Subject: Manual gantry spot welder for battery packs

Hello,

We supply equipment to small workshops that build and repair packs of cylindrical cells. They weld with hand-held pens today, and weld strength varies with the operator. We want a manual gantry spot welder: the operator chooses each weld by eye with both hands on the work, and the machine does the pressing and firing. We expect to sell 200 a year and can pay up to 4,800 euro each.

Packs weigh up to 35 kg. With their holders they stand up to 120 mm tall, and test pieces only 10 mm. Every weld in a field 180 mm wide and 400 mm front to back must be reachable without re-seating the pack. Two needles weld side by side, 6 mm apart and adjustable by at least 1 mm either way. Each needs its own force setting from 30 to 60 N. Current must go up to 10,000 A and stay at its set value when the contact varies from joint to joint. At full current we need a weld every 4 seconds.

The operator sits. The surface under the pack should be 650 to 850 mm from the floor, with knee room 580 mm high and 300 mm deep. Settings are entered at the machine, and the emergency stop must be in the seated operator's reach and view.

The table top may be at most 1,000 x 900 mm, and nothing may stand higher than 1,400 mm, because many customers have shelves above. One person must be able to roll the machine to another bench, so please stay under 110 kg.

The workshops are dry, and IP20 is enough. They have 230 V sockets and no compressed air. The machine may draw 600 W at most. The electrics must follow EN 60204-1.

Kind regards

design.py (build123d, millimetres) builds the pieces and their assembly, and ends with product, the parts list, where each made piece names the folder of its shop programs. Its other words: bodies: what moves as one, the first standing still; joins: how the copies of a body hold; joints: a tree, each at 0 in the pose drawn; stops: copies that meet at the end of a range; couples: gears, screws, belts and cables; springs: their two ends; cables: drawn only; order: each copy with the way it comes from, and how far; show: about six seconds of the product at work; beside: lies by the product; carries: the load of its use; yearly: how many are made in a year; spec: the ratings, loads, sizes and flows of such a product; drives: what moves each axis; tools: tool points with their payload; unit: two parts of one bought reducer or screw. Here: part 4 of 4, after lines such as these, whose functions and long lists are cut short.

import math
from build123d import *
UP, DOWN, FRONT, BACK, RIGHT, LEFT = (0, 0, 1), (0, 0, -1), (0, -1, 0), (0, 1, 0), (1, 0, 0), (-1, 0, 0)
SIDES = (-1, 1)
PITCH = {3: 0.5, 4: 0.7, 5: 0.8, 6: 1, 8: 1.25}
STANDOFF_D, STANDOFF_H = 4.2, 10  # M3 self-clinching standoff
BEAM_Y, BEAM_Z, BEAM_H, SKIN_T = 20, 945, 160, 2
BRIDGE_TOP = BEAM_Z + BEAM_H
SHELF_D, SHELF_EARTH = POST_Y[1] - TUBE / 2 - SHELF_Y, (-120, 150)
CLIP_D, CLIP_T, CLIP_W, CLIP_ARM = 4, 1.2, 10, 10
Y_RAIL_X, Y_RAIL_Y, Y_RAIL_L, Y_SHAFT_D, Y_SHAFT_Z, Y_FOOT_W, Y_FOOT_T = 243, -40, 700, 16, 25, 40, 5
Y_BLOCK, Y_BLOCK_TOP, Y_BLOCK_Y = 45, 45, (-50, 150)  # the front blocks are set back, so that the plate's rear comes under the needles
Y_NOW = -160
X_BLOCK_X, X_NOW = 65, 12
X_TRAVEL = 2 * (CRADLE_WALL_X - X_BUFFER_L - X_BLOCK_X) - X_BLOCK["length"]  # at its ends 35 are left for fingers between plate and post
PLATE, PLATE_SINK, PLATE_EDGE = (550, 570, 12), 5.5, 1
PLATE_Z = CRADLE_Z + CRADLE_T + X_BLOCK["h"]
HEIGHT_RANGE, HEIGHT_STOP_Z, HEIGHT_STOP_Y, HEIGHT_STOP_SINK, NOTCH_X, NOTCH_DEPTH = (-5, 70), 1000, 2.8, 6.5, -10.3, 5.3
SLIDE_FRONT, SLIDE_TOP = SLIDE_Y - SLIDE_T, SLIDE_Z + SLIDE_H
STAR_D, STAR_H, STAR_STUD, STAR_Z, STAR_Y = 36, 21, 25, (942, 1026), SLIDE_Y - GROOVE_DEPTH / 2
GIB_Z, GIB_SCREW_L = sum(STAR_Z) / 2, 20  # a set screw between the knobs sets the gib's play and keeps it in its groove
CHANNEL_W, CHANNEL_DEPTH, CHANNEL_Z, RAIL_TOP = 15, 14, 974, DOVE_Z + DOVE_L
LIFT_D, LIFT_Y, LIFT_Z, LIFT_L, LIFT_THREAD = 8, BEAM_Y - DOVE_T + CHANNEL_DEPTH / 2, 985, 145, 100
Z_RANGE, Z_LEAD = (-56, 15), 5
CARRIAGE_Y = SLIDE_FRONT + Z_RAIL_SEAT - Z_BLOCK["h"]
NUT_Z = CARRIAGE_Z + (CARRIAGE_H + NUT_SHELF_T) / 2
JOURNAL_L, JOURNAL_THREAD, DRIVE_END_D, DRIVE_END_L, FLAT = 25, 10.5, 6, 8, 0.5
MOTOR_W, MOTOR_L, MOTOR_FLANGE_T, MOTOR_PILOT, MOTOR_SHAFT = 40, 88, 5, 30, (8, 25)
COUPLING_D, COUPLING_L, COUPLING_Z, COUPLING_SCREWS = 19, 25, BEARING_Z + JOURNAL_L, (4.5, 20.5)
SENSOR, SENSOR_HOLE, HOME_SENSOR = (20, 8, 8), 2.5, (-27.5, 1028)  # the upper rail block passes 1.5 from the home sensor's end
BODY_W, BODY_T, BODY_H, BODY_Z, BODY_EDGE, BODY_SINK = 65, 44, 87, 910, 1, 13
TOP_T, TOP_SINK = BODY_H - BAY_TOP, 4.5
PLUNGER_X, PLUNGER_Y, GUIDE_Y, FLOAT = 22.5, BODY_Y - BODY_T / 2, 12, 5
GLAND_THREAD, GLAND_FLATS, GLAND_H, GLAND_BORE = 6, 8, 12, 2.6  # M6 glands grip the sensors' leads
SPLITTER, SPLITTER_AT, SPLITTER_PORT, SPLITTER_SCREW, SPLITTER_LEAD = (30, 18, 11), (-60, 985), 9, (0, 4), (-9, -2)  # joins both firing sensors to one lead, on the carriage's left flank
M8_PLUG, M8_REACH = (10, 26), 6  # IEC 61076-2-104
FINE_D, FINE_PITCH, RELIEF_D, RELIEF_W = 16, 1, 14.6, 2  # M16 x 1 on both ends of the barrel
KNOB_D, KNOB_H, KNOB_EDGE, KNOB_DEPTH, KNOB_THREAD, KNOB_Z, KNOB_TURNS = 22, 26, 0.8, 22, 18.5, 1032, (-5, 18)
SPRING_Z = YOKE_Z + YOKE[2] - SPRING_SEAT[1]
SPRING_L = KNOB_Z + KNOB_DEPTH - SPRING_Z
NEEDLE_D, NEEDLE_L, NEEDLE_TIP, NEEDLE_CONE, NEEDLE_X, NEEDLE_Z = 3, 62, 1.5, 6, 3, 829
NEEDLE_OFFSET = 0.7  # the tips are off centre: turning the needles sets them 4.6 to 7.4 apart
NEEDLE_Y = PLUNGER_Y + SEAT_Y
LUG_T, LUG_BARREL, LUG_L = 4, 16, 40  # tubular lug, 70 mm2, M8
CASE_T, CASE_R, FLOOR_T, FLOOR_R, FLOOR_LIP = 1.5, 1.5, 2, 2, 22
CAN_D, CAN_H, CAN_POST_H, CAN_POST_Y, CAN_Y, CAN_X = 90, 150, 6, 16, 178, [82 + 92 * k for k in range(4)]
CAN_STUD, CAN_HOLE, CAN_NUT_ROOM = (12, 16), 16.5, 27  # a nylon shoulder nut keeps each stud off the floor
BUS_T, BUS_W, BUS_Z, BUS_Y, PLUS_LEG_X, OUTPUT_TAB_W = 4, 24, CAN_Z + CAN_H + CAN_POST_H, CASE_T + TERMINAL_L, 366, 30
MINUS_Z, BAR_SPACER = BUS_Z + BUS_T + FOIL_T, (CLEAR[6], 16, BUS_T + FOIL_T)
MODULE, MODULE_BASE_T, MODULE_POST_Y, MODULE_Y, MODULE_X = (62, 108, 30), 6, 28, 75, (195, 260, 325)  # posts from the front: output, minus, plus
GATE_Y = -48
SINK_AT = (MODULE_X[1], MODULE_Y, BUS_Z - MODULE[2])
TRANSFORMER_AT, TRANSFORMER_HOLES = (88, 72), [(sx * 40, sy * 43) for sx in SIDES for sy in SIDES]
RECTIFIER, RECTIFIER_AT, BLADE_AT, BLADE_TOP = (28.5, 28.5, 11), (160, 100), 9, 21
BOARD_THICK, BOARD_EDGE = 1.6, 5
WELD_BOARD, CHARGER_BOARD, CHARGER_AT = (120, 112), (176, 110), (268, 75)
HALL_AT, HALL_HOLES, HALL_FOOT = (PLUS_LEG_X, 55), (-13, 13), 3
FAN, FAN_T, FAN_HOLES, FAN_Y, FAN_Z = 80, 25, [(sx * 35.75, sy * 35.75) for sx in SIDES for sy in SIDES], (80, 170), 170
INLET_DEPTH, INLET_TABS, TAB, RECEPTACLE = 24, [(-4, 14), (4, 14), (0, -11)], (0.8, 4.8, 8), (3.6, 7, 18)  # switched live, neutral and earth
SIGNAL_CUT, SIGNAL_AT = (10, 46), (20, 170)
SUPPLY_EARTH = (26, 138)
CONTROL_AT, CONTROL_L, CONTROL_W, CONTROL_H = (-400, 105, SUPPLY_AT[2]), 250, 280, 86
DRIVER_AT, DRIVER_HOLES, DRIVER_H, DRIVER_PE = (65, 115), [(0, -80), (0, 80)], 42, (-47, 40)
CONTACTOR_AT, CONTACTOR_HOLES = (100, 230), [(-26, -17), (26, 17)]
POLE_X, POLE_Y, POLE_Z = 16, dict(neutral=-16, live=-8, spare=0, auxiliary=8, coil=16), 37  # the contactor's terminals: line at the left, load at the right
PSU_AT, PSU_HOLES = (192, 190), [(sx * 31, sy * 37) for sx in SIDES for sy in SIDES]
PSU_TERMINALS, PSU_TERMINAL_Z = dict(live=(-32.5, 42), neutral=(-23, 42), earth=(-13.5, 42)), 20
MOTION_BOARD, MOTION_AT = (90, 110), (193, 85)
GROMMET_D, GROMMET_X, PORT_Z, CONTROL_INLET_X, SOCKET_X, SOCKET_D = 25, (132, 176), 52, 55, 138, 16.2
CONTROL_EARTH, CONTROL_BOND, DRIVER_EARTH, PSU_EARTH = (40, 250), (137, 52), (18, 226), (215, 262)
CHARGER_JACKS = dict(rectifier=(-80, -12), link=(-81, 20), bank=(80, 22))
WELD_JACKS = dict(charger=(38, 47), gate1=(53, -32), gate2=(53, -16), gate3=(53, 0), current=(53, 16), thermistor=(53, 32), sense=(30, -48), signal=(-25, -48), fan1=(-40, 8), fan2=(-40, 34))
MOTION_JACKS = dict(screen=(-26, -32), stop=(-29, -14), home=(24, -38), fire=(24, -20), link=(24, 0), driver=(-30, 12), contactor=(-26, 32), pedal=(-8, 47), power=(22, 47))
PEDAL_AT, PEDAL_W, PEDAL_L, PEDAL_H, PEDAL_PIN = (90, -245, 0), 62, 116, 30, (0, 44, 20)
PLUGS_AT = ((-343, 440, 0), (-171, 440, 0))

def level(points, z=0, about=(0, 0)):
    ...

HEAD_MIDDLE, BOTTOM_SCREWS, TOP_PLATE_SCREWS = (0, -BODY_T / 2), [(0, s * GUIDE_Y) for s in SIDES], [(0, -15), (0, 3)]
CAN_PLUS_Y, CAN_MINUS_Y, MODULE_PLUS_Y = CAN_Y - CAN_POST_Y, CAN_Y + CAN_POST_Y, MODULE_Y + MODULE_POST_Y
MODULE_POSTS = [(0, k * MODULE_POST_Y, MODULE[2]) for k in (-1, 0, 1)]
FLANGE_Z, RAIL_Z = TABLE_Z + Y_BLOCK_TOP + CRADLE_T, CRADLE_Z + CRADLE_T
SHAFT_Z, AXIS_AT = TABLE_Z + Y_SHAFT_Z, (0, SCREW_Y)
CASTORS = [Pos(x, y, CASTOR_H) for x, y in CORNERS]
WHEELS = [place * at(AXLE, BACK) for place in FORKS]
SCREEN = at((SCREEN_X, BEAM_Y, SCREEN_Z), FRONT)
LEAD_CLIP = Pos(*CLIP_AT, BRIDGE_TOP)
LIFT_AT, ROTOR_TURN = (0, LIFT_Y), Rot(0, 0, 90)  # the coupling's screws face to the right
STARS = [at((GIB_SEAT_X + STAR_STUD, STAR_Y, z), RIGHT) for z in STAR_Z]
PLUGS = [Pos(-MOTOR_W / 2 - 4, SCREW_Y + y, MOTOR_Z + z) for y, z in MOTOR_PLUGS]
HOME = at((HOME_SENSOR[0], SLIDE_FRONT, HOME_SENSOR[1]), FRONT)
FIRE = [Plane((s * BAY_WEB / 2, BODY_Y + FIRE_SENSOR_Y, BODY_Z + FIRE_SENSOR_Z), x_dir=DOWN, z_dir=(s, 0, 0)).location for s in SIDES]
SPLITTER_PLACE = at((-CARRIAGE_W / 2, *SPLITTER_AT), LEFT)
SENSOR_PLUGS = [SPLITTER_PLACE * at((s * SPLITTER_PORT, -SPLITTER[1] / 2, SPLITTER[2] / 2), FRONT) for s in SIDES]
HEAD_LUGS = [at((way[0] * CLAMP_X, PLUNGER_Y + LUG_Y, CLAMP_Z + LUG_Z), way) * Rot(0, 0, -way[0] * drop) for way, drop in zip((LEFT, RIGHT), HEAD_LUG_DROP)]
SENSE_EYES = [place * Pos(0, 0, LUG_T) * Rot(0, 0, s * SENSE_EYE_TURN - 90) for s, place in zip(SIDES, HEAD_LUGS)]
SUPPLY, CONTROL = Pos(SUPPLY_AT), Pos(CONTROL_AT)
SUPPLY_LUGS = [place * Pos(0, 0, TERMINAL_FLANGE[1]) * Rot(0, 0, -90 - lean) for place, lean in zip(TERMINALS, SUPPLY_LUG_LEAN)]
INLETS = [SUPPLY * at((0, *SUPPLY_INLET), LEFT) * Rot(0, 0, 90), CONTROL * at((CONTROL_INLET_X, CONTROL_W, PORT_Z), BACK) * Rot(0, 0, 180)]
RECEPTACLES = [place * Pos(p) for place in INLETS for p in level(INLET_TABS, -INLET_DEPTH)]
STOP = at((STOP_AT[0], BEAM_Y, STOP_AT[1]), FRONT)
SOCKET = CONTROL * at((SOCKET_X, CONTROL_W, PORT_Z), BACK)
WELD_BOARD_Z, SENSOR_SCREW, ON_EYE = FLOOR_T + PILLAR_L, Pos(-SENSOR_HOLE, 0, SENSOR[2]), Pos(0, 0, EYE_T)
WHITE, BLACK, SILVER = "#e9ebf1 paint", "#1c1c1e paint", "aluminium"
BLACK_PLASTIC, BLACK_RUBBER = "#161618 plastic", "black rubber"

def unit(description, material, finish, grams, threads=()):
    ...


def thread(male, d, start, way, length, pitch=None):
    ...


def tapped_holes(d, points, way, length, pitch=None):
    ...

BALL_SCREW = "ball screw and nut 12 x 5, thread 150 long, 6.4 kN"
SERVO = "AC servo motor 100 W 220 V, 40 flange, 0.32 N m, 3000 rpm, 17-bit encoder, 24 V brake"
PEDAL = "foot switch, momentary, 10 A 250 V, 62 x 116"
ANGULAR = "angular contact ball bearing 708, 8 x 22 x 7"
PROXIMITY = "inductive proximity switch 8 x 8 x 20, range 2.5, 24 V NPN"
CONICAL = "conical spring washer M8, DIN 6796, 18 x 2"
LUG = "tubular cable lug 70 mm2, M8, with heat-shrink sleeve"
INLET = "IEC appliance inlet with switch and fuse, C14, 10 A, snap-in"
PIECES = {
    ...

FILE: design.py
    "Height knob shim": unit("shim ring 8 x 12 x 1, steel", "steel", "steel", 0.5),
    "Height knob pin": {**unit("slotted spring pin ISO 8752 3 x 12, heavy duty, 6.32 kN", "spring steel", "blackened steel", 0.4), "flexible": True},
    "Star knob": unit("six-lobed hand knob 36, M6x25 stud", "pa6", BLACK_PLASTIC, 20, [thread(True, 6, (0, 0, 0), DOWN, STAR_STUD)]),
    "Ball screw": unit(BALL_SCREW, "bearing steel", "bright steel", 150, [thread(True, 8, (0, 0, JOURNAL_L), DOWN, JOURNAL_THREAD, 1)]),
    "Ball nut": unit(BALL_SCREW, "bearing steel", "grey steel", 120),
    "Fixed bearing outer ring": unit(ANGULAR, "bearing steel", "bright steel", 8),
    "Fixed bearing inner ring": unit(ANGULAR, "bearing steel", "bright steel", 4),
    "Coupling": unit("beam coupling 19 x 25, bores 6 and 8, relieved, 1.2 N m", "aluminium", SILVER, 14, [thread(False, 3, (0, -COUPLING_D / 2, z), BACK, (COUPLING_D - d) / 2) for d, z in zip((DRIVE_END_D, MOTOR_SHAFT[0]), COUPLING_SCREWS)]),
    "Servo motor": unit(SERVO, "aluminium", BLACK, 600),
    "Servo motor shaft": unit(SERVO, "steel", "bright steel", 25),
    "Motor plug": unit("keyed servo plug, IP65", "pa6", BLACK_PLASTIC, 6),
    "Home sensor": unit(f"{PROXIMITY}, end sensing", "pbt", BLACK_PLASTIC, 4),
    "Firing sensor": unit(f"{PROXIMITY}, front sensing", "pbt", BLACK_PLASTIC, 4),
    "Lead gland": unit("miniature brass cable gland M6 x 1, cable 2 to 3.2 mm", "brass", "blackened steel", 4, [thread(True, 6, (0, 0, 0), DOWN, GLAND_THREAD)]),
    "Sensor splitter": unit("two-way M8 sensor splitter on a moulded 4-core drag chain lead", "pbt", BLACK_PLASTIC, 10, tapped_holes(8, [(s * SPLITTER_PORT, -SPLITTER[1] / 2, SPLITTER[2] / 2) for s in SIDES], BACK, M8_REACH + 1, 1)),
    "Sensor plug": unit("circular cable plug M8, 3 pins, solder cups, 10 x 32", "pa6", BLACK_PLASTIC, 5, [thread(True, 8, (0, 0, 0), DOWN, M8_REACH, 1)]),
    "Lead clip": {**unit("nylon P-clip 4 mm, 10 wide, M4, black", "pa6", BLACK_PLASTIC, 0.6), "flexible": True},
    "Sleeve washer": unit("large or penny washer ISO7093 M4, 12 x 1, zinc steel", "steel", "zinc steel", 0.8),
    "Needle": unit("spot welding needle 3 x 62, eccentric tip 1.5, alumina-strengthened copper C15760", "copper", "copper", 3.8),
    "Sense terminal": unit("insulated ring lug for 1.5 mm2, M8", "copper", BLACK_PLASTIC, 1.5),
    "Ball bush": unit("linear ball bush 8 x 15 x 45, long, 431 N", "bearing steel", "bright steel", 31),
    "Head lug": unit(LUG, "copper", BLACK_PLASTIC, 42),
    "Supply lug": unit(LUG, "copper", BLACK_PLASTIC, 42),
    "Head lug washer": unit(CONICAL, "spring steel", "zinc steel", 3),
    "Terminal washer": unit(CONICAL, "spring steel", "zinc steel", 3),
    "Rubber foot": unit("rubber pad 20 x 10 with a steel sleeve through it, screw hole M4, 9 kg", "rubber", BLACK_RUBBER, 4),
    "Transformer": unit("safety transformer 230 V to 22 V, 400 VA, with thermal fuse", "electrical steel", "dark grey paint", 5600),
    "Rectifier": unit("bridge rectifier 35 A 400 V, metal case 28.5 x 28.5, blade terminals", "aluminium", SILVER, 30),
    "Capacitor": unit("screw-terminal electrolytic capacitor 680 mF 25 V, 90 x 150, fully sleeved, M12 x 16 stud", "aluminium", "#1d2c66 plastic", 1250,
                      [thread(True, CAN_STUD[0], (0, 0, 0), DOWN, CAN_STUD[1], 1.75), *tapped_holes(6, [(0, s * CAN_POST_Y, CAN_H + CAN_POST_H) for s in SIDES], DOWN, 10)]),
    "Capacitor nut": unit("insulating shoulder nut M12 for capacitor studs, nylon", "pa6", "white plastic", 4, [thread(False, CAN_STUD[0], (0, 0, -1.5), UP, 14.5, 1.75)]),
    "MOSFET module": unit("MOSFET chopper module 100 V 1200 A, 4000 A pulsed, low-side switch with a freewheel diode of the same rating, insulated base 62 x 108", "pbt", BLACK_PLASTIC, 340, tapped_holes(6, MODULE_POSTS, DOWN, 10)),
    "Thermistor": unit("NTC thermistor 10 k in an M3 ring lug", "copper", "tin", 2),
    "Current sensor": unit("bus bar Hall current sensor 12 kA, 5 V, response 3 us", "pbt", "blue plastic", 15),
    "Charge terminal": unit("insulated ring lug for 2.5 mm2, M6", "copper", "tin", 2),
    "Earth terminal": unit("insulated ring lug for 1.5 mm2, M4", "copper", "tin", 1),
    "Fan": unit("axial fan 80 x 80 x 25, 24 V 2 W, 64 m3/h", "pbt", BLACK_PLASTIC, 80),
    "Signal terminal": unit("panel terminal block, 8 poles, 5.08 pitch, snap-in", "pa6", "#9fc9a8 plastic", 16),
    "Supply inlet": unit(f"{INLET}, 1.5 mm", "pa6", BLACK_PLASTIC, 28),
    "Control inlet": unit(f"{INLET}, 2 mm", "pa6", BLACK_PLASTIC, 28),
    "Inlet receptacle": unit("fully insulated push-on receptacle 4.8 x 0.8, for 1.5 mm2", "pa6", "blue plastic", 0.6),
    "Cord connector": unit("angled IEC C13 connector, 10 A, moulded on its cord", "pvc", BLACK_PLASTIC, 30),
    "Mains plug": unit("earthed mains plug, 10 A 250 V, moulded on its cord", "pvc", BLACK_PLASTIC, 35),
    "Servo driver": unit("AC servo driver 100 W, 230 V, 3.3 A peak, pulse input, brake output, M4 earth screw on its chassis", "aluminium", "dark grey paint", 800, tapped_holes(4, [(*DRIVER_PE, DRIVER_H)], DOWN, 8)),
    "Contactor": unit("miniature contactor 9 A, 24 V DC coil 3 W, auxiliary contact", "pa6", "grey plastic", 230),
    "Power supply": unit("switching power supply in a metal case, 230 V to 24 V, 50 W, 2.2 A", "aluminium", SILVER, 230, tapped_holes(3, level(PSU_HOLES), UP, 2.6)),
    "Grommet": {**unit("rubber grommet for a 25 mm hole, 25 x 19, 2 mm panel", "rubber", BLACK_RUBBER, 3), "flexible": True},  # its flange folds through the hole
    "Cable tie": unit("nylon cable tie, strap 4.8, 220 N", "pa6", "white plastic", 1),
    "Pedal socket": unit("GX aviation connector GX16-3, panel half", "zinc", "nickel", 10, [thread(True, 16, (0, 0, 0), DOWN, 7.5, 1), thread(True, 16, (0, 0, 11.5), DOWN, 9, 1)]),
    "Pedal socket nut": unit("panel nut M16 x 1", "brass", "nickel", 3, [thread(False, 16, (0, 0, 0), UP, 3, 1)]),
    "Pedal plug": unit("GX aviation plug GX16-3 with cord grip", "zinc", "nickel", 18, [thread(False, 16, (0, 0, 4.5), UP, 7, 1)]),
    "Pedal base": unit(PEDAL, "steel", BLACK, 150),
    "Pedal treadle": unit(PEDAL, "abs", BLACK_PLASTIC, 50),
}
PIECES["Top plate"]["threads"] = [thread(False, FINE_D, p, DOWN, TOP_T, FINE_PITCH) for p in level([(s * PLUNGER_X, 0) for s in SIDES], TOP_T, HEAD_MIDDLE)]


def some(name, *numbers):
    return [f"{name}-{k}" for k in numbers]


def copies(name, count=1, first=1):
    return some(name, *range(first, first + count))


def singles(*names):
    return [f"{name}-1" for name in names]


# What moves as one

NEEDLE_SIDES = ("left", "right")
BODIES = {
    "frame": singles("Leg"),
    "cradle": singles("Cradle") + copies("Y block", 4) + copies("Cradle screw", 16) + copies("X rail", 2) + copies("X rail screw", 14) + copies("X rail nut", 14) + copies("X buffer", 4) + copies("X buffer nut", 4),
    "plate": singles("Work plate") + copies("X block", 4) + copies("Work plate screw", 16),
    "height screw": singles("Height screw", "Height screw clip", "Height knob", "Height knob pin"),
    "column": singles("Head slide", "Gib", "Gib screw", "Height nut", "Height stop screw", "Z rail", "Top bearing block", "Bearing cap", "End bearing block", "End bearing outer ring", "Motor plate", "Servo motor", "Screw shield", "Home sensor", "Home sensor screw")
    + copies("Z rail screw", 4) + copies("Dowel", 2) + copies("Top block screw", 3) + copies("Fixed bearing outer ring", 2) + copies("Bearing cap screw", 2) + copies("End block screw", 2)
    + copies("Motor post", 4) + copies("Motor plate screw", 4) + copies("Motor screw", 2) + copies("Motor plug", 2) + copies("Shield screw", 2) + copies("Z buffer", 4),
    "rotor": singles("Ball screw", "Bearing spacer", "Lock nut", "End bearing inner ring", "Coupling", "Servo motor shaft") + copies("Fixed bearing inner ring", 2) + copies("Coupling screw", 2),
    "head": singles("Z carriage", "Ball nut", "Insulating plate", "Head body", "Top plate", "Bottom plate", "Head cover", "Head cover screw", "Guard bar", "Guard strip", "Sensor splitter", "Splitter screw")
    + copies("Z block", 2) + copies("Carriage screw", 8) + copies("Ball nut screw", 4) + copies("Insulating plate screw", 4) + copies("Head body screw", 4) + copies("Ball bush", 4)
    + copies("Top plate screw", 2) + copies("Bottom plate screw", 2) + copies("Firing sensor", 2) + copies("Firing sensor screw", 2) + copies("Spring barrel", 2) + copies("Needle spring", 2)
    + copies("Lead gland", 2) + copies("Sensor plug", 2) + copies("Guard arm", 2) + copies("Guard screw", 6) + copies("Guard strip screw", 2),
    "treadle": singles("Pedal treadle"),
    "stop head": singles("Stop button head"),
}
for k, side in enumerate(NEEDLE_SIDES, 1):
    pair = (2 * k - 1, 2 * k)
    BODIES[f"{side} needle"] = (singles(f"{side.title()} needle clamp") + [f"{name}-{k}" for name in ("Yoke", "Needle", "Needle jaw", "Needle screw", "Head lug", "Sense terminal", "Head lug washer", "Head lug bolt")]
                                + [copy for name in ("Insulating sleeve", "Sleeve washer") for copy in some(name, *pair, *(n + 4 for n in pair))]
                                + [copy for name in ("Guide post", "Yoke screw", "Clamp screw") for copy in some(name, *pair)])
    BODIES[f"{side} knob"] = some("Pressure knob", k)
    BODIES[f"star knob {k}"] = some("Star knob", k)
for k in range(1, 5):
    BODIES[f"fork {k}"] = some("Castor fork", k) + some("Castor axle", k) + copies("Castor rivet", 2, 2 * k - 1)
    BODIES[f"wheel {k}"] = some("Castor tyre", k) + some("Castor hub", k)


def joined(how, one, others):
    return [[one, other, how] for other in others]


JOINS = joined("glue", "Table board-1", singles("Table mat") + copies("Long edge band", 2) + copies("Short edge band", 2))

for k in range(1, 5):
    side, row = 2 - k % 2, (k + 1) // 2
    JOINS += joined("weld", f"Leg-{k}", [f"Castor plate-{k}", f"Top side rail-{side}", f"Lower side rail-{side}"] + (some("Cross rail", 1) if row == 1 else some("Cross rail", 2, 4)))
    JOINS += joined("weld", f"Post-{k}", [f"Post cap-{k}", f"Bridge rail-{side}", f"{NEEDLE_SIDES[side - 1].title()} side panel-1"]
                    + ([f"Front foot-{side}", "Beam face-1", *some("Cross rail", 5, 6)] if row == 1 else [f"Rear foot-{side}", "Cross rail-7"]))
for k in (1, 2):
    JOINS += joined("weld", f"Bearer-{k}", some("Cross rail", 1, 2)) + joined("weld", "Cross rail-3", [f"Lower side rail-{k}"]) + joined("weld", "Shelf-1", [f"Bridge rail-{k}"])
    JOINS += joined("crimp", f"Top side rail-{k}", copies("Rivet nut", 3, 3 * k - 2))
    JOINS += joined("weld", f"Cross rail-{k + 4}", singles("Beam face", "Head pad"))
    # Cord connectors and receptacles are pushed on by hand and held by their contacts, and motor plugs latch
    JOINS += joined("press", ("Supply inlet-1", "Control inlet-1")[k - 1], some("Cord connector", k) + copies("Inlet receptacle", 3, 3 * k - 2)) + joined("press", f"Motor plug-{k}", singles("Servo motor"))
JOINS += (joined("weld", "Shelf-1", ["Cross rail-7"]) + joined("press", "Shelf-1", some("Clinch nut", 23)) + joined("press", "Head slide-1", copies("Dowel", 2))
          + joined("press", "End bearing inner ring-1", singles("Ball screw")) + joined("glue", "Touchscreen-1", singles("Touchscreen glass"))
          + joined("press", "Supply base-1", copies("Standoff", 4) + copies("Clinch nut", 10)) + joined("snap", "Supply rear panel-1", singles("Supply inlet", "Signal terminal"))
          + joined("press", "Control tray-1", copies("Standoff", 4, 5) + copies("Clinch nut", 12, 11)) + joined("snap", "Control tray-1", singles("Control inlet") + copies("Grommet", 2))
          + joined("press", "Height knob pin-1", singles("Height knob", "Height screw")) + joined("snap", "Height screw-1", singles("Height screw clip")) + joined("glue", "Plus bar-1", singles("Bar foil"))
          + [[f"Needle-{k}", f"Needle jaw-{k}", "clamp"] for k in (1, 2)])


def xyz(place, point=(0, 0, 0)):
    return [round(v, 3) for v in (place * Pos(point)).position]


def way_of(place, way):
    return [round(b - a, 3) for a, b in zip(xyz(place), xyz(place, way))]


def joint(name, kind, on, moves, point, axis, limits=None, **more):
    return {"name": name, "type": kind, "on": on, "moves": moves, "at": list(point), "axis": list(axis), **({"range": list(limits)} if limits else {}), **more}


Y_RANGE = [Y_RAIL_Y + s * (Y_RAIL_L - Y_BLOCK) / 2 - y - Y_NOW for s, y in zip(SIDES, Y_BLOCK_Y)]
X_RANGE = [s * X_TRAVEL / 2 - X_NOW for s in SIDES]
LIFT_RATIO = -PITCH[LIFT_D] / 360  # clockwise lifts
JOINTS = [
    joint("y slide", "slide", "frame", "cradle", (0, Y_NOW, SHAFT_Z), BACK, Y_RANGE, holds_by="hand"),
    joint("x slide", "slide", "cradle", "plate", (X_NOW, Y_NOW, RAIL_Z), RIGHT, X_RANGE, holds_by="hand"),
    joint("height", "slide", "frame", "column", (0, STAR_Y, GIB_Z), UP, HEIGHT_RANGE),
    joint("height screw", "hinge", "frame", "height screw", (*LIFT_AT, RAIL_TOP), UP, sorted(round(z / LIFT_RATIO) for z in HEIGHT_RANGE), after={"star knob 1": 180, "star knob 2": 180}),
    joint("z", "slide", "column", "head", (0, CARRIAGE_Y, NUT_Z), UP, Z_RANGE),
    joint("ball screw", "hinge", "column", "rotor", (*AXIS_AT, SLIDE_TOP), UP),
    joint("pedal", "hinge", "frame", "treadle", xyz(Pos(PEDAL_AT), PEDAL_PIN), RIGHT, (0, 5), holds_by=["Pedal treadle-1", "Pedal base-1"]),  # its own spring lifts it against its stop
    joint("stop button", "slide", "frame", "stop head", xyz(STOP), BACK, (0, 5), holds_by=["Stop button head-1", "Stop button body-1"]),
]
STOPS = [{"joint": "y slide", "at": Y_RANGE[0], "between": ["Y block-1", "Y buffer-1"]}, {"joint": "y slide", "at": Y_RANGE[1], "between": ["Y block-2", "Y buffer-3"]},
         {"joint": "x slide", "at": X_RANGE[0], "between": ["X block-1", "X buffer-1"]}, {"joint": "x slide", "at": X_RANGE[1], "between": ["X block-2", "X buffer-3"]},
         *[{"joint": "height", "at": z, "between": ["Height stop screw-1", "Dovetail rail-1"]} for z in HEIGHT_RANGE],
         *[{"joint": "z", "at": z, "between": ["Z carriage-1", buffer]} for z, buffer in zip(Z_RANGE, some("Z buffer", 1, 3))]]
SPRINGS = []
for k, (side, s) in enumerate(zip(NEEDLE_SIDES, SIDES), 1):
    x = s * PLUNGER_X
    JOINTS += [joint(f"{side} float", "slide", "head", f"{side} needle", (x, PLUNGER_Y, BODY_Z), UP, (0, FLOAT)),
               joint(f"{side} pressure", "screw", "head", f"{side} knob", (x, PLUNGER_Y, KNOB_Z), UP, [360 * n for n in KNOB_TURNS], pitch=FINE_PITCH, comes_out=True),
               joint(f"star knob {k}", "screw", "column", f"star knob {k}", xyz(STARS[k - 1]), RIGHT, (0, 360 * 22), pitch=PITCH[6], comes_out=True)]
    STOPS += [{"joint": f"{side} float", "at": 0, "between": [f"Yoke-{k}", "Head body-1"]}, {"joint": f"{side} float", "at": FLOAT, "between": [f"Sleeve washer-{2 * k}", "Bottom plate-1"]}]
    SPRINGS.append({"copy": f"Needle spring-{k}", "from": [f"{side} needle", [x, PLUNGER_Y, SPRING_Z]], "to": [f"{side} knob", [x, PLUNGER_Y, SPRING_Z + SPRING_L]]})
for k, (castor, wheel) in enumerate(zip(CASTORS, WHEELS), 1):
    brake = [f"Castor fork-{k}", f"Castor tyre-{k}"]
    JOINTS += [joint(f"swivel {k}", "hinge", "frame", f"fork {k}", xyz(castor), UP), joint(f"wheel {k}", "hinge", f"fork {k}", f"wheel {k}", xyz(wheel), way_of(wheel, UP), holds_by=brake)]


# Cables


def laid(d, *corners, body="frame"):
    """A lead in straight runs, with a bend of four diameters at each corner."""
    points = [Vector(p) for p in corners]
    ways = [(b - a).normalized() for a, b in zip(points, points[1:])]
    marks = [(points[0], ways[0])]
    for p, a, b in zip(points[1:], ways, ways[1:]):
        reach = 4 * d * math.tan(math.radians(a.get_angle(b)) / 2)
        marks += [(p - a * reach, a), (p + b * reach, b)]
    marks.append((points[-1], ways[-1]))
    return [[body, [round(v, 2) for v in p], [round(v, 3) for v in way]] for p, way in marks]


def draped(before, *points, after, body="frame"):
    """A lead that hangs through these points, between two that are given with their ways."""
    line = [Vector(p) for p in (before[1], *points, after[1])]
    ways = [((b - a).normalized() + (c - b).normalized()).normalized() for a, b, c in zip(line, line[1:], line[2:])]
    return [[body, list(p), [round(v, 3) for v in way]] for p, way in zip(points, ways)]


def hung(start, points, end):
    return start + draped(start[-1], *points, after=end[0]) + end


def mark(body, place, point, way):
    return [[body, xyz(place, point), way_of(place, way)]]


def cable(d, through, finish=BLACK_RUBBER):
    return {"d": d, "finish": finish, "through": through}


def inside(case, d, *corners):
    return laid(d, *[xyz(case, p) for p in corners])


def jack(middle, jacks, name, z):
    return (middle[0] + jacks[name][0], middle[1] + jacks[name][1], z)


def weld_jack(name, z=WELD_BOARD_Z + BOARD_THICK):
    return jack(TRANSFORMER_AT, WELD_JACKS, name, z)


def charger_jack(name, z=STANDOFF_H + BOARD_THICK):
    return jack(CHARGER_AT, CHARGER_JACKS, name, z)


def motion_jack(name, z=STANDOFF_H + BOARD_THICK):
    return jack(MOTION_AT, MOTION_JACKS, name, z)


def psu_terminal(name, z=FLOOR_T + PSU_TERMINAL_Z):
    return jack(PSU_AT, PSU_TERMINALS, name, z)


def pole(x, name, z=FLOOR_T + POLE_Z):
    return (CONTACTOR_AT[0] + x, CONTACTOR_AT[1] + POLE_Y[name], z)


def from_weld_board(d, name, z, *corners):
    return inside(SUPPLY, d, weld_jack(name), weld_jack(name, z), *corners)


def from_motion_board(d, name, z, *corners):
    return inside(CONTROL, d, motion_jack(name), motion_jack(name, z), *corners)


def through_grommet(k, dx, dz, start=12):
    return [(GROMMET_X[k] + dx, y, PORT_Z + dz) for y in (start, -8)]


def out_of_box(d, name, dx, dz, start=30):
    return from_motion_board(d, name, PORT_Z + dz, *through_grommet(1, dx, dz, start))


def from_receptacle(case, k, finish, *corners):
    return cable(2.5, laid(2.5, xyz(RECEPTACLES[k], (0, 0, -RECEPTACLE[2])), *[xyz(case, p) for p in corners]), finish)


def over_beam(x, y=BEAM_Y + 12, z=BRIDGE_TOP + 8):
    return [["frame", [x, y, z], [0.25, -1, 0]]]


EARTH_WIRE, RED_WIRE, GREY_WIRE, LIVE_WIRE, NEUTRAL_WIRE = "#9bbb2a plastic", "#c0281e plastic", "grey plastic", "#6b4226 plastic", "blue plastic"
BAR_TOP, EYE_Z = BUS_Z + BUS_T, 2.2
BLADE_X, BLADE_Y = ([v + s * BLADE_AT for s in SIDES] for v in RECTIFIER_AT)
FEED_X, FEED_Y, FEED_Z = charger_jack("rectifier")
BANK_X, BANK_Y, _ = charger_jack("bank")
SUPPLY_WIRING = [
    from_receptacle(SUPPLY, 0, LIVE_WIRE, (53, 71, 112), (50, 50, 106), (50, 50, 79)), from_receptacle(SUPPLY, 1, NEUTRAL_WIRE, (52.5, 71, 104), (52.5, 71, 79)),
    from_receptacle(SUPPLY, 2, EARTH_WIRE, (53, 96, 108), (53, 96, 87), (20, 96, 87), (20, 168, 87), (SUPPLY_EARTH[0], 168, FLOOR_T + EYE_Z), (SUPPLY_EARTH[0], SUPPLY_EARTH[1] + 17, FLOOR_T + EYE_Z)),
    # KBPC bridge: the winding goes to two opposite corners, and plus and minus leave from the other two
    *[cable(3, inside(SUPPLY, 3, (136, y - 26, z), (x, y, z), (x, y, FLOOR_T + BLADE_TOP)), GREY_WIRE) for x, y, z in zip(BLADE_X, BLADE_Y, (44, 54))],
    *[cable(3, inside(SUPPLY, 3, (x, y, FLOOR_T + BLADE_TOP), (x, y, z), (FEED_X - 6.5, FEED_Y - 2.5 * s, z), (FEED_X - 6.5, FEED_Y - 2.5 * s, FEED_Z)), finish)
      for s, x, y, z, finish in zip(SIDES, reversed(BLADE_X), BLADE_Y, (42, 62), (RED_WIRE, BLACK_RUBBER))],
    *[cable(3, inside(SUPPLY, 3, (CAN_X[-1] + 18, y, z), (x, y, z), (x, BANK_Y + dy, z), (x, BANK_Y + dy, FEED_Z + 4), (BANK_X + 6, BANK_Y + dy, FEED_Z + 4)), finish)
      for x, y, z, dy, finish in ((392, CAN_PLUS_Y, BAR_TOP + EYE_Z, 2.5, RED_WIRE), (402, CAN_MINUS_Y, MINUS_Z + BUS_T + EYE_Z, -2.5, BLACK_RUBBER))],
    cable(3, from_weld_board(3, "charger", 153, (126, 146, 153), (129, 139, 85), (129, 104, 85), charger_jack("link", 85), charger_jack("link")), GREY_WIRE),
    *[cable(2.5, from_weld_board(2.5, f"gate{k + 1}", z, (x, MODULE_Y + GATE_Y, z), (x, MODULE_Y + GATE_Y, BUS_Z - 6)), GREY_WIRE) for k, (x, z) in enumerate(zip(MODULE_X, (183, 190, 197)))],
    cable(2.5, from_weld_board(2.5, "current", 204, (*HALL_AT, 204), (*HALL_AT, BAR_TOP + 12)), GREY_WIRE),
    cable(1.6, from_weld_board(1.6, "thermistor", 157, (156, 106, 157), (156, 106, SINK_AT[2] + EYE_Z), (156, MODULE_Y + 17, SINK_AT[2] + EYE_Z)), GREY_WIRE),
    cable(2.5, from_weld_board(2.5, "sense", SIGNAL_AT[1] + 15, (12, SIGNAL_AT[0], SIGNAL_AT[1] + 15)), GREY_WIRE),
    cable(4, from_weld_board(4, "signal", SIGNAL_AT[1] - 8, (12, SIGNAL_AT[0], SIGNAL_AT[1] - 8)), GREY_WIRE),
    *[cable(1.5, inside(SUPPLY * Pos(2 * s, 0, 0), 1.5, weld_jack(f"fan{k}"), weld_jack(f"fan{k}", FAN_Z + 2 * s), *bend, (CASE_T + FAN_T - 2 * s, y, FAN_Z + 2 * s)), finish)
      for s, finish in zip(SIDES, (BLACK_RUBBER, RED_WIRE)) for k, y, bend in ((1, FAN_Y[0], []), (2, FAN_Y[1], [(weld_jack("fan2")[0] - 14, 130, FAN_Z + 2 * s)]))],
]
PE_Z, PE_Y, BOND_X = FLOOR_T + DRIVER_H + EYE_Z, DRIVER_AT[1] + DRIVER_PE[1] + 17, SHELF_EARTH[0] - CONTROL_AT[0]
MAINS_WIRES = dict(live=LIVE_WIRE, neutral=NEUTRAL_WIRE)
LINE_IN, LINE_ON = (s * 1.3 - POLE_X for s in SIDES)  # a twin ferrule in each line terminal takes the mains on to the 24 V supply
CONTROL_WIRING = [
    *[from_receptacle(CONTROL, k, MAINS_WIRES[core], (x, pole(LINE_IN, core)[1], 66), pole(LINE_IN, core, 66), pole(LINE_IN, core)) for k, x, core in ((3, 59, "live"), (4, 51, "neutral"))],
    from_receptacle(CONTROL, 5, EARTH_WIRE, (CONTROL_INLET_X, 216, 41), (CONTROL_EARTH[0], 216, FLOOR_T + EYE_Z), (CONTROL_EARTH[0], CONTROL_EARTH[1] - 17, FLOOR_T + EYE_Z)),
    cable(2.5, inside(CONTROL, 2.5, (DRIVER_EARTH[0], DRIVER_EARTH[1] - 17, FLOOR_T + EYE_Z), (DRIVER_EARTH[0], 198, FLOOR_T + EYE_Z), (DRIVER_EARTH[0], 198, PE_Z), (DRIVER_EARTH[0], PE_Y, PE_Z)), EARTH_WIRE),
    *[cable(2.5, inside(CONTROL, 2.5, pole(LINE_ON, core), pole(LINE_ON, core, 74), psu_terminal(core, 74), psu_terminal(core)), finish) for core, finish in MAINS_WIRES.items()],
    cable(2.5, inside(CONTROL, 2.5, (PSU_EARTH[0] - 17, PSU_EARTH[1], FLOOR_T + EYE_Z), *[(psu_terminal("earth")[0], PSU_EARTH[1], z) for z in (FLOOR_T + EYE_Z, 40)], psu_terminal("earth", 40), psu_terminal("earth")), EARTH_WIRE),
    *[cable(2.5, inside(CONTROL, 2.5, pole(POLE_X, core), pole(POLE_X, core, z), (125, y, z), (125, y, 33)), MAINS_WIRES[core]) for core, y, z in (("live", 161, 62), ("neutral", 169, 54))],
    cable(3, from_motion_board(3, "power", 50, (195, 232, 50), (195, 232, 22)), RED_WIRE),
    cable(4, from_motion_board(4, "driver", 60, (125, 125, 60), (125, 125, 33)), GREY_WIRE),
    *[cable(1.5, inside(CONTROL, 1.5, *[Vector(motion_jack("contactor", h)) - (1.25 * s, 0, 0) for h in (STANDOFF_H + BOARD_THICK, z)], pole(40, "coil", z), pole(s * POLE_X, "coil", z), pole(s * POLE_X, "coil")), finish)
      for s, z, finish in zip(SIDES, (65, 60), (RED_WIRE, BLACK_RUBBER))],
    cable(2.5, from_motion_board(2.5, "pedal", PORT_Z, (SOCKET_X, 255, PORT_Z), (SOCKET_X, CONTROL_W - 7.5, PORT_Z)), GREY_WIRE),
    cable(2.5, inside(CONTROL, 2.5, (CONTROL_BOND[0], CONTROL_BOND[1] - 17, FLOOR_T + EYE_Z), (CONTROL_BOND[0], 21, FLOOR_T + EYE_Z), (GROMMET_X[0], 21, PORT_Z - 5), (GROMMET_X[0], -14, PORT_Z - 5), (GROMMET_X[0], -14, -4),
                      (BOND_X, -14, -4), (BOND_X, 10, -7.8), (BOND_X, SHELF_EARTH[1] - 17 - CONTROL_AT[1], -7.8)), EARTH_WIRE),
]
PLUG_MOUTH, SENSOR_END, IN_CLIP = (-8.5, 0, -11), (-SENSOR[0] / 2, 0, SENSOR[2] / 2), CLIP_D / 2 + CLIP_T
MACHINE_WIRING = [
    cable(6, hung(inside(CONTROL, 6, (124, 60, 33), (124, 60, 64), *through_grommet(0, -3, 1)), [(-243, 58, 1028), (-160, 52, 1008), (-92, 76, 1082)], over_beam(-74, z=BRIDGE_TOP + 9)) + mark("column", PLUGS[0], PLUG_MOUTH, UP)),
    cable(5, hung(inside(CONTROL, 5, (124, 90, 33), (124, 90, 66), (138, 50, 66), *through_grommet(0, 3.5, 1)), [(-241, 65, 1030), (-160, 60, 1014), (-85, 82, 1086)], over_beam(-67)) + mark("column", PLUGS[1], PLUG_MOUTH, UP)),
    cable(5, hung(out_of_box(5, "screen", -3, -2, 12), [(-214, 74, 1018), (-170, 74, 998), (-116, 76, 984), (-111, 70, 944), (-143, 70, 928), (-171, 70, 944), (-245, 78, 990)], mark("frame", SCREEN, (32, -25, -34), UP))),
    cable(3, hung(out_of_box(3, "home", 3, -3), [(-204, 74, 1038), (-120, 86, 1046), (-70, 86, 1092)], over_beam(-60, z=BRIDGE_TOP + 3))
          + draped(over_beam(-60)[0], (-58, -16, 1070), after=mark("column", HOME, SENSOR_END, RIGHT)[0], body="column") + mark("column", HOME, SENSOR_END, RIGHT)),
    cable(4, hung(from_motion_board(4, "stop", 70, (GROMMET_X[0] + 0.3, 36, 70), *through_grommet(0, 0.3, 5.4, 18)), [(-240, 62, 1046), (-205, 50, 1048)], mark("frame", STOP, (-10, 0, -28), RIGHT))),
    # The firing lead is clipped to the beam, and hangs forward in a loop that is long enough for height and stroke together
    cable(4, hung(out_of_box(4, "fire", -2, 3), [(-208, 70, 1048), (-160, 78, 1052), (-112, 92, 1062), (-58, 93, 1088)], mark("frame", LEAD_CLIP, (0, CLIP_W / 2, IN_CLIP), FRONT) + mark("frame", LEAD_CLIP, (0, -CLIP_W / 2, IN_CLIP), FRONT))
          + [["frame", [-52, 20, BRIDGE_TOP + 3], [-0.15, -1, -0.1]], ["column", [-74, -80, 1088], [-0.15, -0.85, -0.5]], ["column", [-80, -118, 1032], [0.1, 0.1, -1]]]
          + mark("head", SPLITTER_PLACE, (*SPLITTER_LEAD, SPLITTER[2] + 6), DOWN)),
    *[cable(2.5, laid(2.5, xyz(plug, (0, 0, M8_PLUG[1])), (*xyz(plug)[:2], z), (xyz(plug)[0], -92, z), (*xyz(sensor, SENSOR_END)[:2], z), xyz(sensor, SENSOR_END), body="head")) for plug, sensor, z in zip(SENSOR_PLUGS, FIRE, (1031, 1036))],
    cable(3, hung(from_motion_board(3, "link", 69, (GROMMET_X[1] + 3.5, 50, 69), *through_grommet(1, 3.5, 3.5, 20)), [(-206, 78, 1054), (-146, 92, 1074), (-106, 108, 1098)], mark("frame", SUPPLY, (-5, SIGNAL_AT[0], SIGNAL_AT[1] - 18), RIGHT))),
]
LUG_END, EYE_END = (LUG_L, 0, LUG_BARREL / 2), (0, 20, EYE_Z)
WELD_WAYS = ([(-68, 30, 896), (-77, 74, 956), (-30, 76, 1008), (50, 80, 1026)], [(68, 32, 880), (104, 74, 946), (160, 76, 970), (236, 78, 970), (267, 82, 990), (278, 86, 1024)])
SENSE_WAYS = ([(-52, -20, 902), (-62, 26, 906), (-70, 62, 950), (-74, 66, 1010), (-88, 105, 1052), (-98, 118, 1125)], [(50, -20, 879), (61, 27, 892), (90, 62, 950), (50, 64, 1040), (-40, 66, 1040), (-84, 106, 1056), (-92, 124, 1125)])
WELD_CABLES = []
for k, side in enumerate(NEEDLE_SIDES):  # a sense lead is tied along each weld cable as far as the beam
    WELD_CABLES += [cable(15, hung(mark(f"{side} needle", HEAD_LUGS[k], LUG_END, RIGHT), WELD_WAYS[k], mark("frame", SUPPLY_LUGS[k], LUG_END, LEFT))),
                    cable(2, hung(mark(f"{side} needle", SENSE_EYES[k], EYE_END, BACK), SENSE_WAYS[k], mark("frame", SUPPLY, (-5, SIGNAL_AT[0], SIGNAL_AT[1] - 7.6 + 5 * k), RIGHT)))]
CORD_END, PLUG_END = (0, -44, 22), (0, 34, 11)
HANGING = [
    cable(7, hung(mark("frame", INLETS[0], CORD_END, FRONT), [(-104, 330, 1075), (-140, 410, 1020), (-176, 435, 942), (-176, 435, 818), (-187, 435, 729), (-177, 435, 532), (-169, 435, 449), (-213, 455, 365), (-270, 470, 272), (-255, 480, 201), (-229, 520, 93),
                                                              (-235, 610, 12), (-213, 679, 4), (-135, 662, 4), (-150, 560, 4)], mark("frame", Pos(PLUGS_AT[1]), PLUG_END, FRONT))),
    cable(7, hung(mark("frame", INLETS[1], CORD_END, FRONT), [(-344, 425, 930), (-333, 435, 851), (-355, 435, 697), (-349, 435, 533), (-265, 428, 399), (-251, 416, 331), (-276, 432, 237), (-308, 450, 161), (-345, 470, 91), (-385, 480, 62), (-415, 485, 105),
                                                              (-455, 455, 174), (-435, 425, 262), (-309, 480, 164), (-287, 540, 87), (-315, 575, 12)], mark("frame", Pos(PLUGS_AT[0]), PLUG_END, FRONT))),
    cable(5, hung(mark("frame", SOCKET, (0, 0, 40), UP), [(-268, 452, 1005), (-281, 450, 942), (-266, 450, 810), (-271, 450, 539), (-283, 450, 468), (-248, 448, 355), (-257, 410, 265), (-267, 352, 204), (-245, 340, 174), (-176, 335, 142), (-171, 335, 75), (-130, 360, 4),
                                                          (10, 394, 3), (41, 305, 3), (27, 204, 3), (109, 199, 3), (124, 120, 3), (119, -12, 3), (92, -59, 3), (91, -114, 3)], mark("frame", Pos(PEDAL_AT), (0, PEDAL_L / 2 + 8, 8), FRONT))),
]


# Order of assembly


def put(names, way=UP, travel=60, **more):
    return {"put": names, "from": list(way), "travel": travel, **more}


def group(name, first, *steps):
    return {"group": name, "steps": [{"put": first}, *steps]}


def both_sides(name, travel, ways=(LEFT, RIGHT), count=1):
    return [put(copies(name, count, 1 + k * count), way, travel) for k, way in enumerate(ways)]


def parts_of(k, *names):
    return [f"{name}-{k}" for name in names]


# The terminal bolts, and screws in the slides, the Z column and the head, take thread locker, but for the needles' own; copper joints and earth spots are bare metal.
TABLE_STEPS = [
    {"put": copies("Leg", 4)}, *both_sides("Lower side rail", 40), put(copies("Top side rail", 2), UP, 40), put(some("Cross rail", 1, 2), UP, 40), put(some("Cross rail", 3), UP, 40), put(some("Cross rail", 4), BACK, 40),
    put(copies("Bearer", 2), UP, 40), put(copies("Castor plate", 4), DOWN, 10),
    group("shelf", singles("Shelf"), put(some("Clinch nut", 23), DOWN, 10)),
    group("bridge", copies("Post", 4), put(copies("Front foot", 2) + copies("Rear foot", 2), DOWN, 10), put(copies("Post cap", 4), UP, 10), *both_sides("Bridge rail", 40), put(some("Cross rail", 5, 6, 7), BACK, 40),
          put(singles("Head pad"), BACK, 40), put(singles("Beam face"), FRONT, 65), put(["@shelf"], UP, 170), put(singles("Left side panel"), LEFT, 10), put(singles("Right side panel"), RIGHT, 10)),
    put(copies("Rivet nut", 6), UP, 25),
    *[put(some("Castor top", k) + BODIES[f"fork {k}"] + BODIES[f"wheel {k}"], DOWN, 10) for k in range(1, 5)],
    *both_sides("Castor nut", 30, (FRONT, BACK), 8), put(copies("Castor bolt", 16), UP, 25),
    group("table top", singles("Table board"), put(singles("Table mat"), UP, 10), *both_sides("Short edge band", 10), *both_sides("Long edge band", 10, (FRONT, BACK))),
    put(["@table top"], UP, 20), put(copies("Board screw", 6), DOWN, 60), put(copies("Foot spacer", 6), UP, 25),
]
SLIDE_STEPS = [
    put(copies("Rail packer", 2), UP, 10), *[put(parts_of(k, "Y rail support", "Y rail shaft"), UP, 20) for k in (1, 2)], put(copies("Y rail screw", 20), UP, 60),
    put(some("Y block", 1, 3), FRONT, 220), put(some("Y block", 2, 4), BACK, 360), *both_sides("Y buffer", 15, (FRONT, BACK), 2), *both_sides("Stop disc", 10, (FRONT, BACK), 2), *both_sides("Y buffer screw", 30, (FRONT, BACK), 2),
    *[group(f"x guide {k}", some("X rail", k), put(copies("X rail screw", 7, 7 * k - 6), UP, 30), put(some("X block", 2 * k - 1), LEFT, 200), put(some("X block", 2 * k), RIGHT, 200)) for k in (1, 2)],
    group("cradle", singles("Cradle"), *[put([f"@x guide {k}"], UP, 45) for k in (1, 2)], put(copies("X rail nut", 14), DOWN, 15), *both_sides("X buffer", 15, (RIGHT, LEFT), 2), *both_sides("X buffer nut", 15, count=2)),
    put(["@cradle"], UP, 45), put(copies("Cradle screw", 16), UP, 20), put(singles("Work plate"), UP, 20), put(copies("Work plate screw", 16), UP, 25),
]
BRIDGE_STEPS = [
    put(["@bridge"], UP, 400), *[{"put": copies("Bridge bolt", 3, 1 + 3 * k), "path": [[0, 0, 50], [60 * s, 0, 0]]} for k, s in enumerate(SIDES)],
    put(singles("Touchscreen", "Touchscreen glass"), FRONT, 45), *both_sides("Touchscreen clamp", 10), put(copies("Touchscreen screw", 2), BACK, 30),
    put(singles("Stop button body", "Stop button head"), FRONT, 20), put(singles("Stop contacts"), BACK, 20),
    put(singles("Lead clip"), UP, 10), put(singles("Lead clip screw"), UP, 20), put(singles("Lead clip nut"), DOWN, 15),
    put(singles("Dovetail rail"), FRONT, 20), put(copies("Dovetail bolt", 3), FRONT, 50),
]
HEAD_STEPS = [
    *[group(f"{side} clamp", singles(f"{side.title()} needle clamp"), put(some("Insulating sleeve", 2 * k - 1, 2 * k), UP, 20), put(some("Insulating sleeve", 2 * k + 3, 2 * k + 4), DOWN, 30),
            put(some("Sleeve washer", 2 * k - 1, 2 * k), UP, 10), put(some("Needle", k), DOWN, 45), put(some("Needle jaw", k), FRONT, 10), put(some("Needle screw", k), FRONT, 25)) for k, side in enumerate(NEEDLE_SIDES, 1)],
    group("head", singles("Head body"), put(copies("Ball bush", 4), DOWN, 50), put(singles("Bottom plate"), DOWN, 10), put(copies("Bottom plate screw", 2), DOWN, 20),
          *both_sides("Firing sensor", 30), put(copies("Guide post", 4), UP, 100), put(copies("Yoke", 2), UP, 40), put(copies("Yoke screw", 4), UP, 45), *both_sides("Firing sensor screw", 35),
          put(singles("Top plate"), UP, 10), put(copies("Top plate screw", 2), UP, 25), put(copies("Lead gland", 2), UP, 15), put(copies("Spring barrel", 2), UP, 20), put(copies("Needle spring", 2), UP, 100), put(copies("Pressure knob", 2), UP, 30),
          *[put([f"@{side} clamp"], DOWN, 30) for side in NEEDLE_SIDES], put(copies("Sleeve washer", 4, 5), DOWN, 10), put(copies("Clamp screw", 4), DOWN, 70)),
]
COLUMN_STEPS = [
    group("fixed bearings", singles("Top bearing block"), *[put(parts_of(k, "Fixed bearing outer ring", "Fixed bearing inner ring"), DOWN, 20) for k in (2, 1)], put(singles("Bearing cap"), DOWN, 10), put(copies("Bearing cap screw", 2), DOWN, 15),
          put(some("Z buffer", 3, 4), DOWN, 20)),
    group("end block", singles("End bearing block"), put(some("Z buffer", 1, 2), UP, 15)),
    group("height screw", singles("Height screw"), put(singles("Height screw clip"), LEFT, 15), put(singles("Height bracket"), UP, 40), put(singles("Height knob shim"), UP, 30), put(singles("Height knob"), UP, 30), put(singles("Height knob pin"), RIGHT, 20)),
    group("column", singles("Head slide"), put(copies("Dowel", 2), UP, 15), put(singles("Z rail"), FRONT, 10), put(copies("Z rail screw", 4), FRONT, 25), put(some("Z block", 1), UP, 120), put(some("Z block", 2), UP, 80),
          put(singles("Z carriage"), FRONT, 10), put(copies("Carriage screw", 8), FRONT, 55), put(singles("Ball screw", "Ball nut"), UP, 190), put(copies("Ball nut screw", 4), UP, 100),
          put(["@fixed bearings"], UP, 55), put(copies("Top block screw", 3), UP, 40), put(singles("Bearing spacer"), UP, 25), put(singles("Lock nut"), UP, 25),
          put(singles("End bearing outer ring", "End bearing inner ring"), DOWN, 15), put(["@end block"], DOWN, 15), put(copies("End block screw", 2), DOWN, 20),
          put(singles("Coupling"), UP, 20), put(copies("Motor post", 4), UP, 25), put(singles("Motor plate"), UP, 10), put(copies("Motor plate screw", 4), UP, 45),
          put(singles("Servo motor", "Servo motor shaft"), UP, 35), put(copies("Motor screw", 2), UP, 105), put(copies("Coupling screw", 2), RIGHT, 40), put(copies("Motor plug", 2), LEFT, 15),
          put(singles("Home sensor"), LEFT, 30), put(singles("Home sensor screw"), FRONT, 70), put(singles("Screw shield"), FRONT, 10), put(copies("Shield screw", 2), FRONT, 15),
          put(singles("Insulating plate"), FRONT, 10), put(copies("Insulating plate screw", 4), FRONT, 25), put(["@head"], FRONT, 30), put(copies("Head body screw", 4), FRONT, 70),
          put(singles("Head cover"), FRONT, 50), put(singles("Head cover screw"), FRONT, 20), *both_sides("Head lug", 10), *both_sides("Sense terminal", 20), *both_sides("Head lug washer", 20), *both_sides("Head lug bolt", 35),
          *both_sides("Guard arm", 10), put(singles("Guard bar"), FRONT, 20), *both_sides("Guard screw", 15, count=3), put(singles("Guard strip"), FRONT, 20), put(copies("Guard strip screw", 2), DOWN, 30),
          put(singles("Sensor splitter"), LEFT, 15), put(singles("Splitter screw"), LEFT, 25), put(copies("Sensor plug", 2), UP, 15), put(singles("Height nut"), BACK, 15)),
    put(["@column"], UP, 300), put(singles("Gib"), UP, 180), put(singles("Gib screw"), RIGHT, 30), put(copies("Star knob", 2), RIGHT, 30), put(singles("Height stop screw"), LEFT, 35),
    put(["@height screw"], UP, 130), {"put": copies("Height bracket screw", 2), "path": [[0, 0, 20], [0, 40, 0]]},
]
SUPPLY_STEPS = [
    group("switch", singles("Heat sink"), put(copies("MOSFET module", 3), UP, 10), put(copies("Module screw", 12), UP, 40), put(singles("Thermistor"), UP, 35), put(singles("Thermistor screw"), UP, 40)),
    group("terminals", singles("Terminal panel"), put(copies("Terminal bush", 2), FRONT, 15), put(singles("Plus bar", "Output bar"), BACK, 15), put(copies("Terminal bolt", 2), BACK, 35), put(singles("Bar foil"), UP, 10)),
    group("rear panel", singles("Supply rear panel"), put(copies("Fan", 2), RIGHT, 25), put(copies("Fan screw", 8), LEFT, 25), put(singles("Supply inlet"), LEFT, 40), put(copies("Inlet receptacle", 3), RIGHT, 15), put(singles("Signal terminal"), LEFT, 20)),
    group("supply", singles("Supply base"), put(copies("Clinch nut", 4), UP, 10), put(copies("Clinch nut", 6, 5) + copies("Standoff", 4), DOWN, 15),
          put(singles("Charger board"), UP, 20), put(copies("Standoff screw", 4), UP, 20), put(singles("Earth terminal"), UP, 25), put(singles("Earth screw"), UP, 30),
          put(singles("Transformer", "Rectifier"), UP, 30), put(copies("Transformer screw", 4) + singles("Rectifier screw"), UP, 110),
          put(copies("Capacitor pad", 4), UP, 10), put(copies("Capacitor", 4), UP, 110), put(copies("Capacitor nut", 4), DOWN, 20), put(copies("Pillar", 8), UP, 160), put(copies("Pillar screw", 8), DOWN, 20),
          put(singles("Weld board"), UP, 50), put(copies("Weld board screw", 4), UP, 50), put(["@switch"], UP, 80), put(copies("Heat sink screw", 4), UP, 55),
          put(["@terminals"], UP, 150), put(copies("Bar spacer", 7), UP, 10), put(singles("Minus bar"), UP, 10), put(copies("Charge terminal", 2), UP, 10), put(copies("Bar screw", 9) + copies("Minus bar screw", 7) + singles("Charge terminal screw"), UP, 25),
          put(singles("Current sensor"), UP, 15), put(copies("Current sensor screw", 2), UP, 25), put(["@rear panel"], LEFT, 50), put(singles("Supply front panel"), RIGHT, 40), put(copies("End panel screw", 4), DOWN, 15),
          put(singles("Supply cover"), UP, 230), put(copies("Near cover screw", 7), FRONT, 30), put(copies("Far cover screw", 4), BACK, 15)),
    group("control box", singles("Control tray"), put(copies("Clinch nut", 4, 11), UP, 10), put(copies("Clinch nut", 8, 15) + copies("Standoff", 4, 5), DOWN, 15),
          put(singles("Motion board", "Servo driver", "Contactor", "Power supply") + some("Earth terminal", 2, 3, 5, 7), UP, 95), put(some("Earth terminal", 6), UP, 50),
          put(copies("Standoff screw", 4, 5) + copies("Gear screw", 4) + some("Earth screw", 2, 3, 5, 6, 7), UP, 95), put(copies("Power supply screw", 4), DOWN, 10),
          put(copies("Grommet", 2), FRONT, 10), {"put": copies("Cable tie", 2), "in_place": "tied"}, put(singles("Control inlet", "Pedal socket"), BACK, 40), put(singles("Pedal socket nut") + copies("Inlet receptacle", 3, 4), FRONT, 15),
          put(singles("Control cover"), UP, 95), *both_sides("Control cover screw", 15, count=2)),
    put(some("Earth terminal", 4), UP, 20), put(some("Earth screw", 4), UP, 20), put(copies("Rubber foot", 8), UP, 20), put(["@supply"], UP, 140), put(["@control box"], UP, 140), put(copies("Shelf screw", 8), DOWN, 55),
    put(copies("Supply lug", 2), FRONT, 20), put(copies("Terminal washer", 2), FRONT, 15), put(copies("Terminal nut", 2), FRONT, 15),
    put(singles("Cord connector"), LEFT, 25), put(some("Cord connector", 2) + singles("Pedal plug"), BACK, 25), put(copies("Mains plug", 2), UP, 30), put(singles("Pedal base", "Pedal treadle"), UP, 30),
]

# The driver's torque limit holds the thrust to 200 N; the head stops 1 mm after both firing sensors have switched.
SERVO_TORQUE, SERVO_RPM = (0.32, 0.95), 3000
THRUST = [round(0.9 * 2 * math.pi * torque * 1000 / Z_LEAD) for torque in SERVO_TORQUE]


def weld_cycle(**place):
    return [{"move": place, "seconds": 0.7}, {"move": {"pedal": 5, "z": -45}, "seconds": 0.45}, {"move": {"z": -48, "left float": 3, "right float": 3}, "seconds": 0.15},
            {"move": {"z": -45, "left float": 0, "right float": 0}, "seconds": 0.15}, {"move": {"pedal": 0, "z": 0}, "seconds": 0.4}]


product = {
    "name": "Manual gantry spot welder for battery packs",
    "yearly": 200,
    "pieces": PIECES,
    "bodies": BODIES,
    "joins": JOINS,
    "joints": JOINTS,
    "stops": STOPS,

    "couples": [{"follows": "ball screw", "drive": "z", "ratio": -360 / Z_LEAD, "between": ["Ball screw-1", "Ball nut-1"], "unit": True},
                {"follows": "height", "drive": "height screw", "ratio": LIFT_RATIO, "between": ["Height nut-1", "Height screw-1"]}],
    "springs": SPRINGS,
    "drives": [{"joint": "z", "by": ["Servo motor-1", "Servo motor shaft-1"], "rated": THRUST[0], "peak": THRUST[1], "speed": SERVO_RPM / 60 * Z_LEAD, "brake": True}],
    "tools": [{"on": "Work plate-1", "at": [X_NOW, Y_NOW, PLATE_Z + PLATE[2]], "payload_kg": 35}, {"on": "Needle-1", "at": [NEEDLE_OFFSET - NEEDLE_X, NEEDLE_Y, NEEDLE_Z], "payload_kg": 0}],
    # Rails and what hangs on them
    #   230 V, 2 A, first cord: inlet with switch and a T4A fuse, transformer; the case is earthed at its own screw
    #   22 V AC, 18 A, transformer: rectifier and charger board, which has a 15 A fuse and fills the bank to 22 V at a regulated 5.4 A through a relay and a 10 A fuse
    #   22 V, bank of 2.72 F, current held at its set value of up to 10 kA: plus bar, current sensor, right weld cable, needles, left weld cable, output bar, MOSFET modules, minus bar;
    #     while the switches are off, the cables' current runs on from output bar to plus bar through the modules' diodes
    #   24 V, 0.5 A, charger board: weld board, which drives the three gates, the bank's relay and both fans, and reads current sensor, thermistor and the sense leads from both needle clamps;
    #     voltage on the lifted needles means a shorted module: the bank is then dumped and the stroke refused
    #   230 V, 1 A, second cord: inlet with switch and a T2A fuse, 24 V supply from the contactor's line side, and through two of its poles servo driver, motor lead (3.3 A peak, with earth core and the brake's pair), encoder lead;
    #     tray, shelf, 24 V supply and the driver's chassis each have their earth screw, and the motor is earthed through its lead
    #   24 V, 2.2 A, power supply: motion board, which feeds touchscreen, pedal, home sensor, both firing sensors, the driver's pulse input and the link to the weld supply
    #   The stop button lies in series with the contactor's coil and with the weld enable, which feeds the bank's relay: stop or either mains switch dumps the bank through 3.4 ohm
    #   The brake closes when the driver loses its supply
    "cables": WELD_CABLES + MACHINE_WIRING + HANGING + SUPPLY_WIRING + CONTROL_WIRING,
    "order": TABLE_STEPS + SLIDE_STEPS + BRIDGE_STEPS + HEAD_STEPS + COLUMN_STEPS + SUPPLY_STEPS,
    "show": [{"move": {"star knob 1": 180, "star knob 2": 180}, "seconds": 0.2}, {"move": {"height screw": round(5 / LIFT_RATIO)}, "seconds": 0.8}, {"move": {"star knob 1": 0, "star knob 2": 0}, "seconds": 0.2},
             *weld_cycle(**{"y slide": 160, "x slide": -70}), *weld_cycle(**{"x slide": 60}), *weld_cycle(**{"y slide": 0, "x slide": 0})],
    "carries": [{"on": ["Work plate-1"], "newtons": 430}],
    "beside": singles("Pedal base", "Pedal treadle") + copies("Mains plug", 2),
    "spec": {"grams": 97000, "volts": 230, "watts": 600, "ip": 20},
}
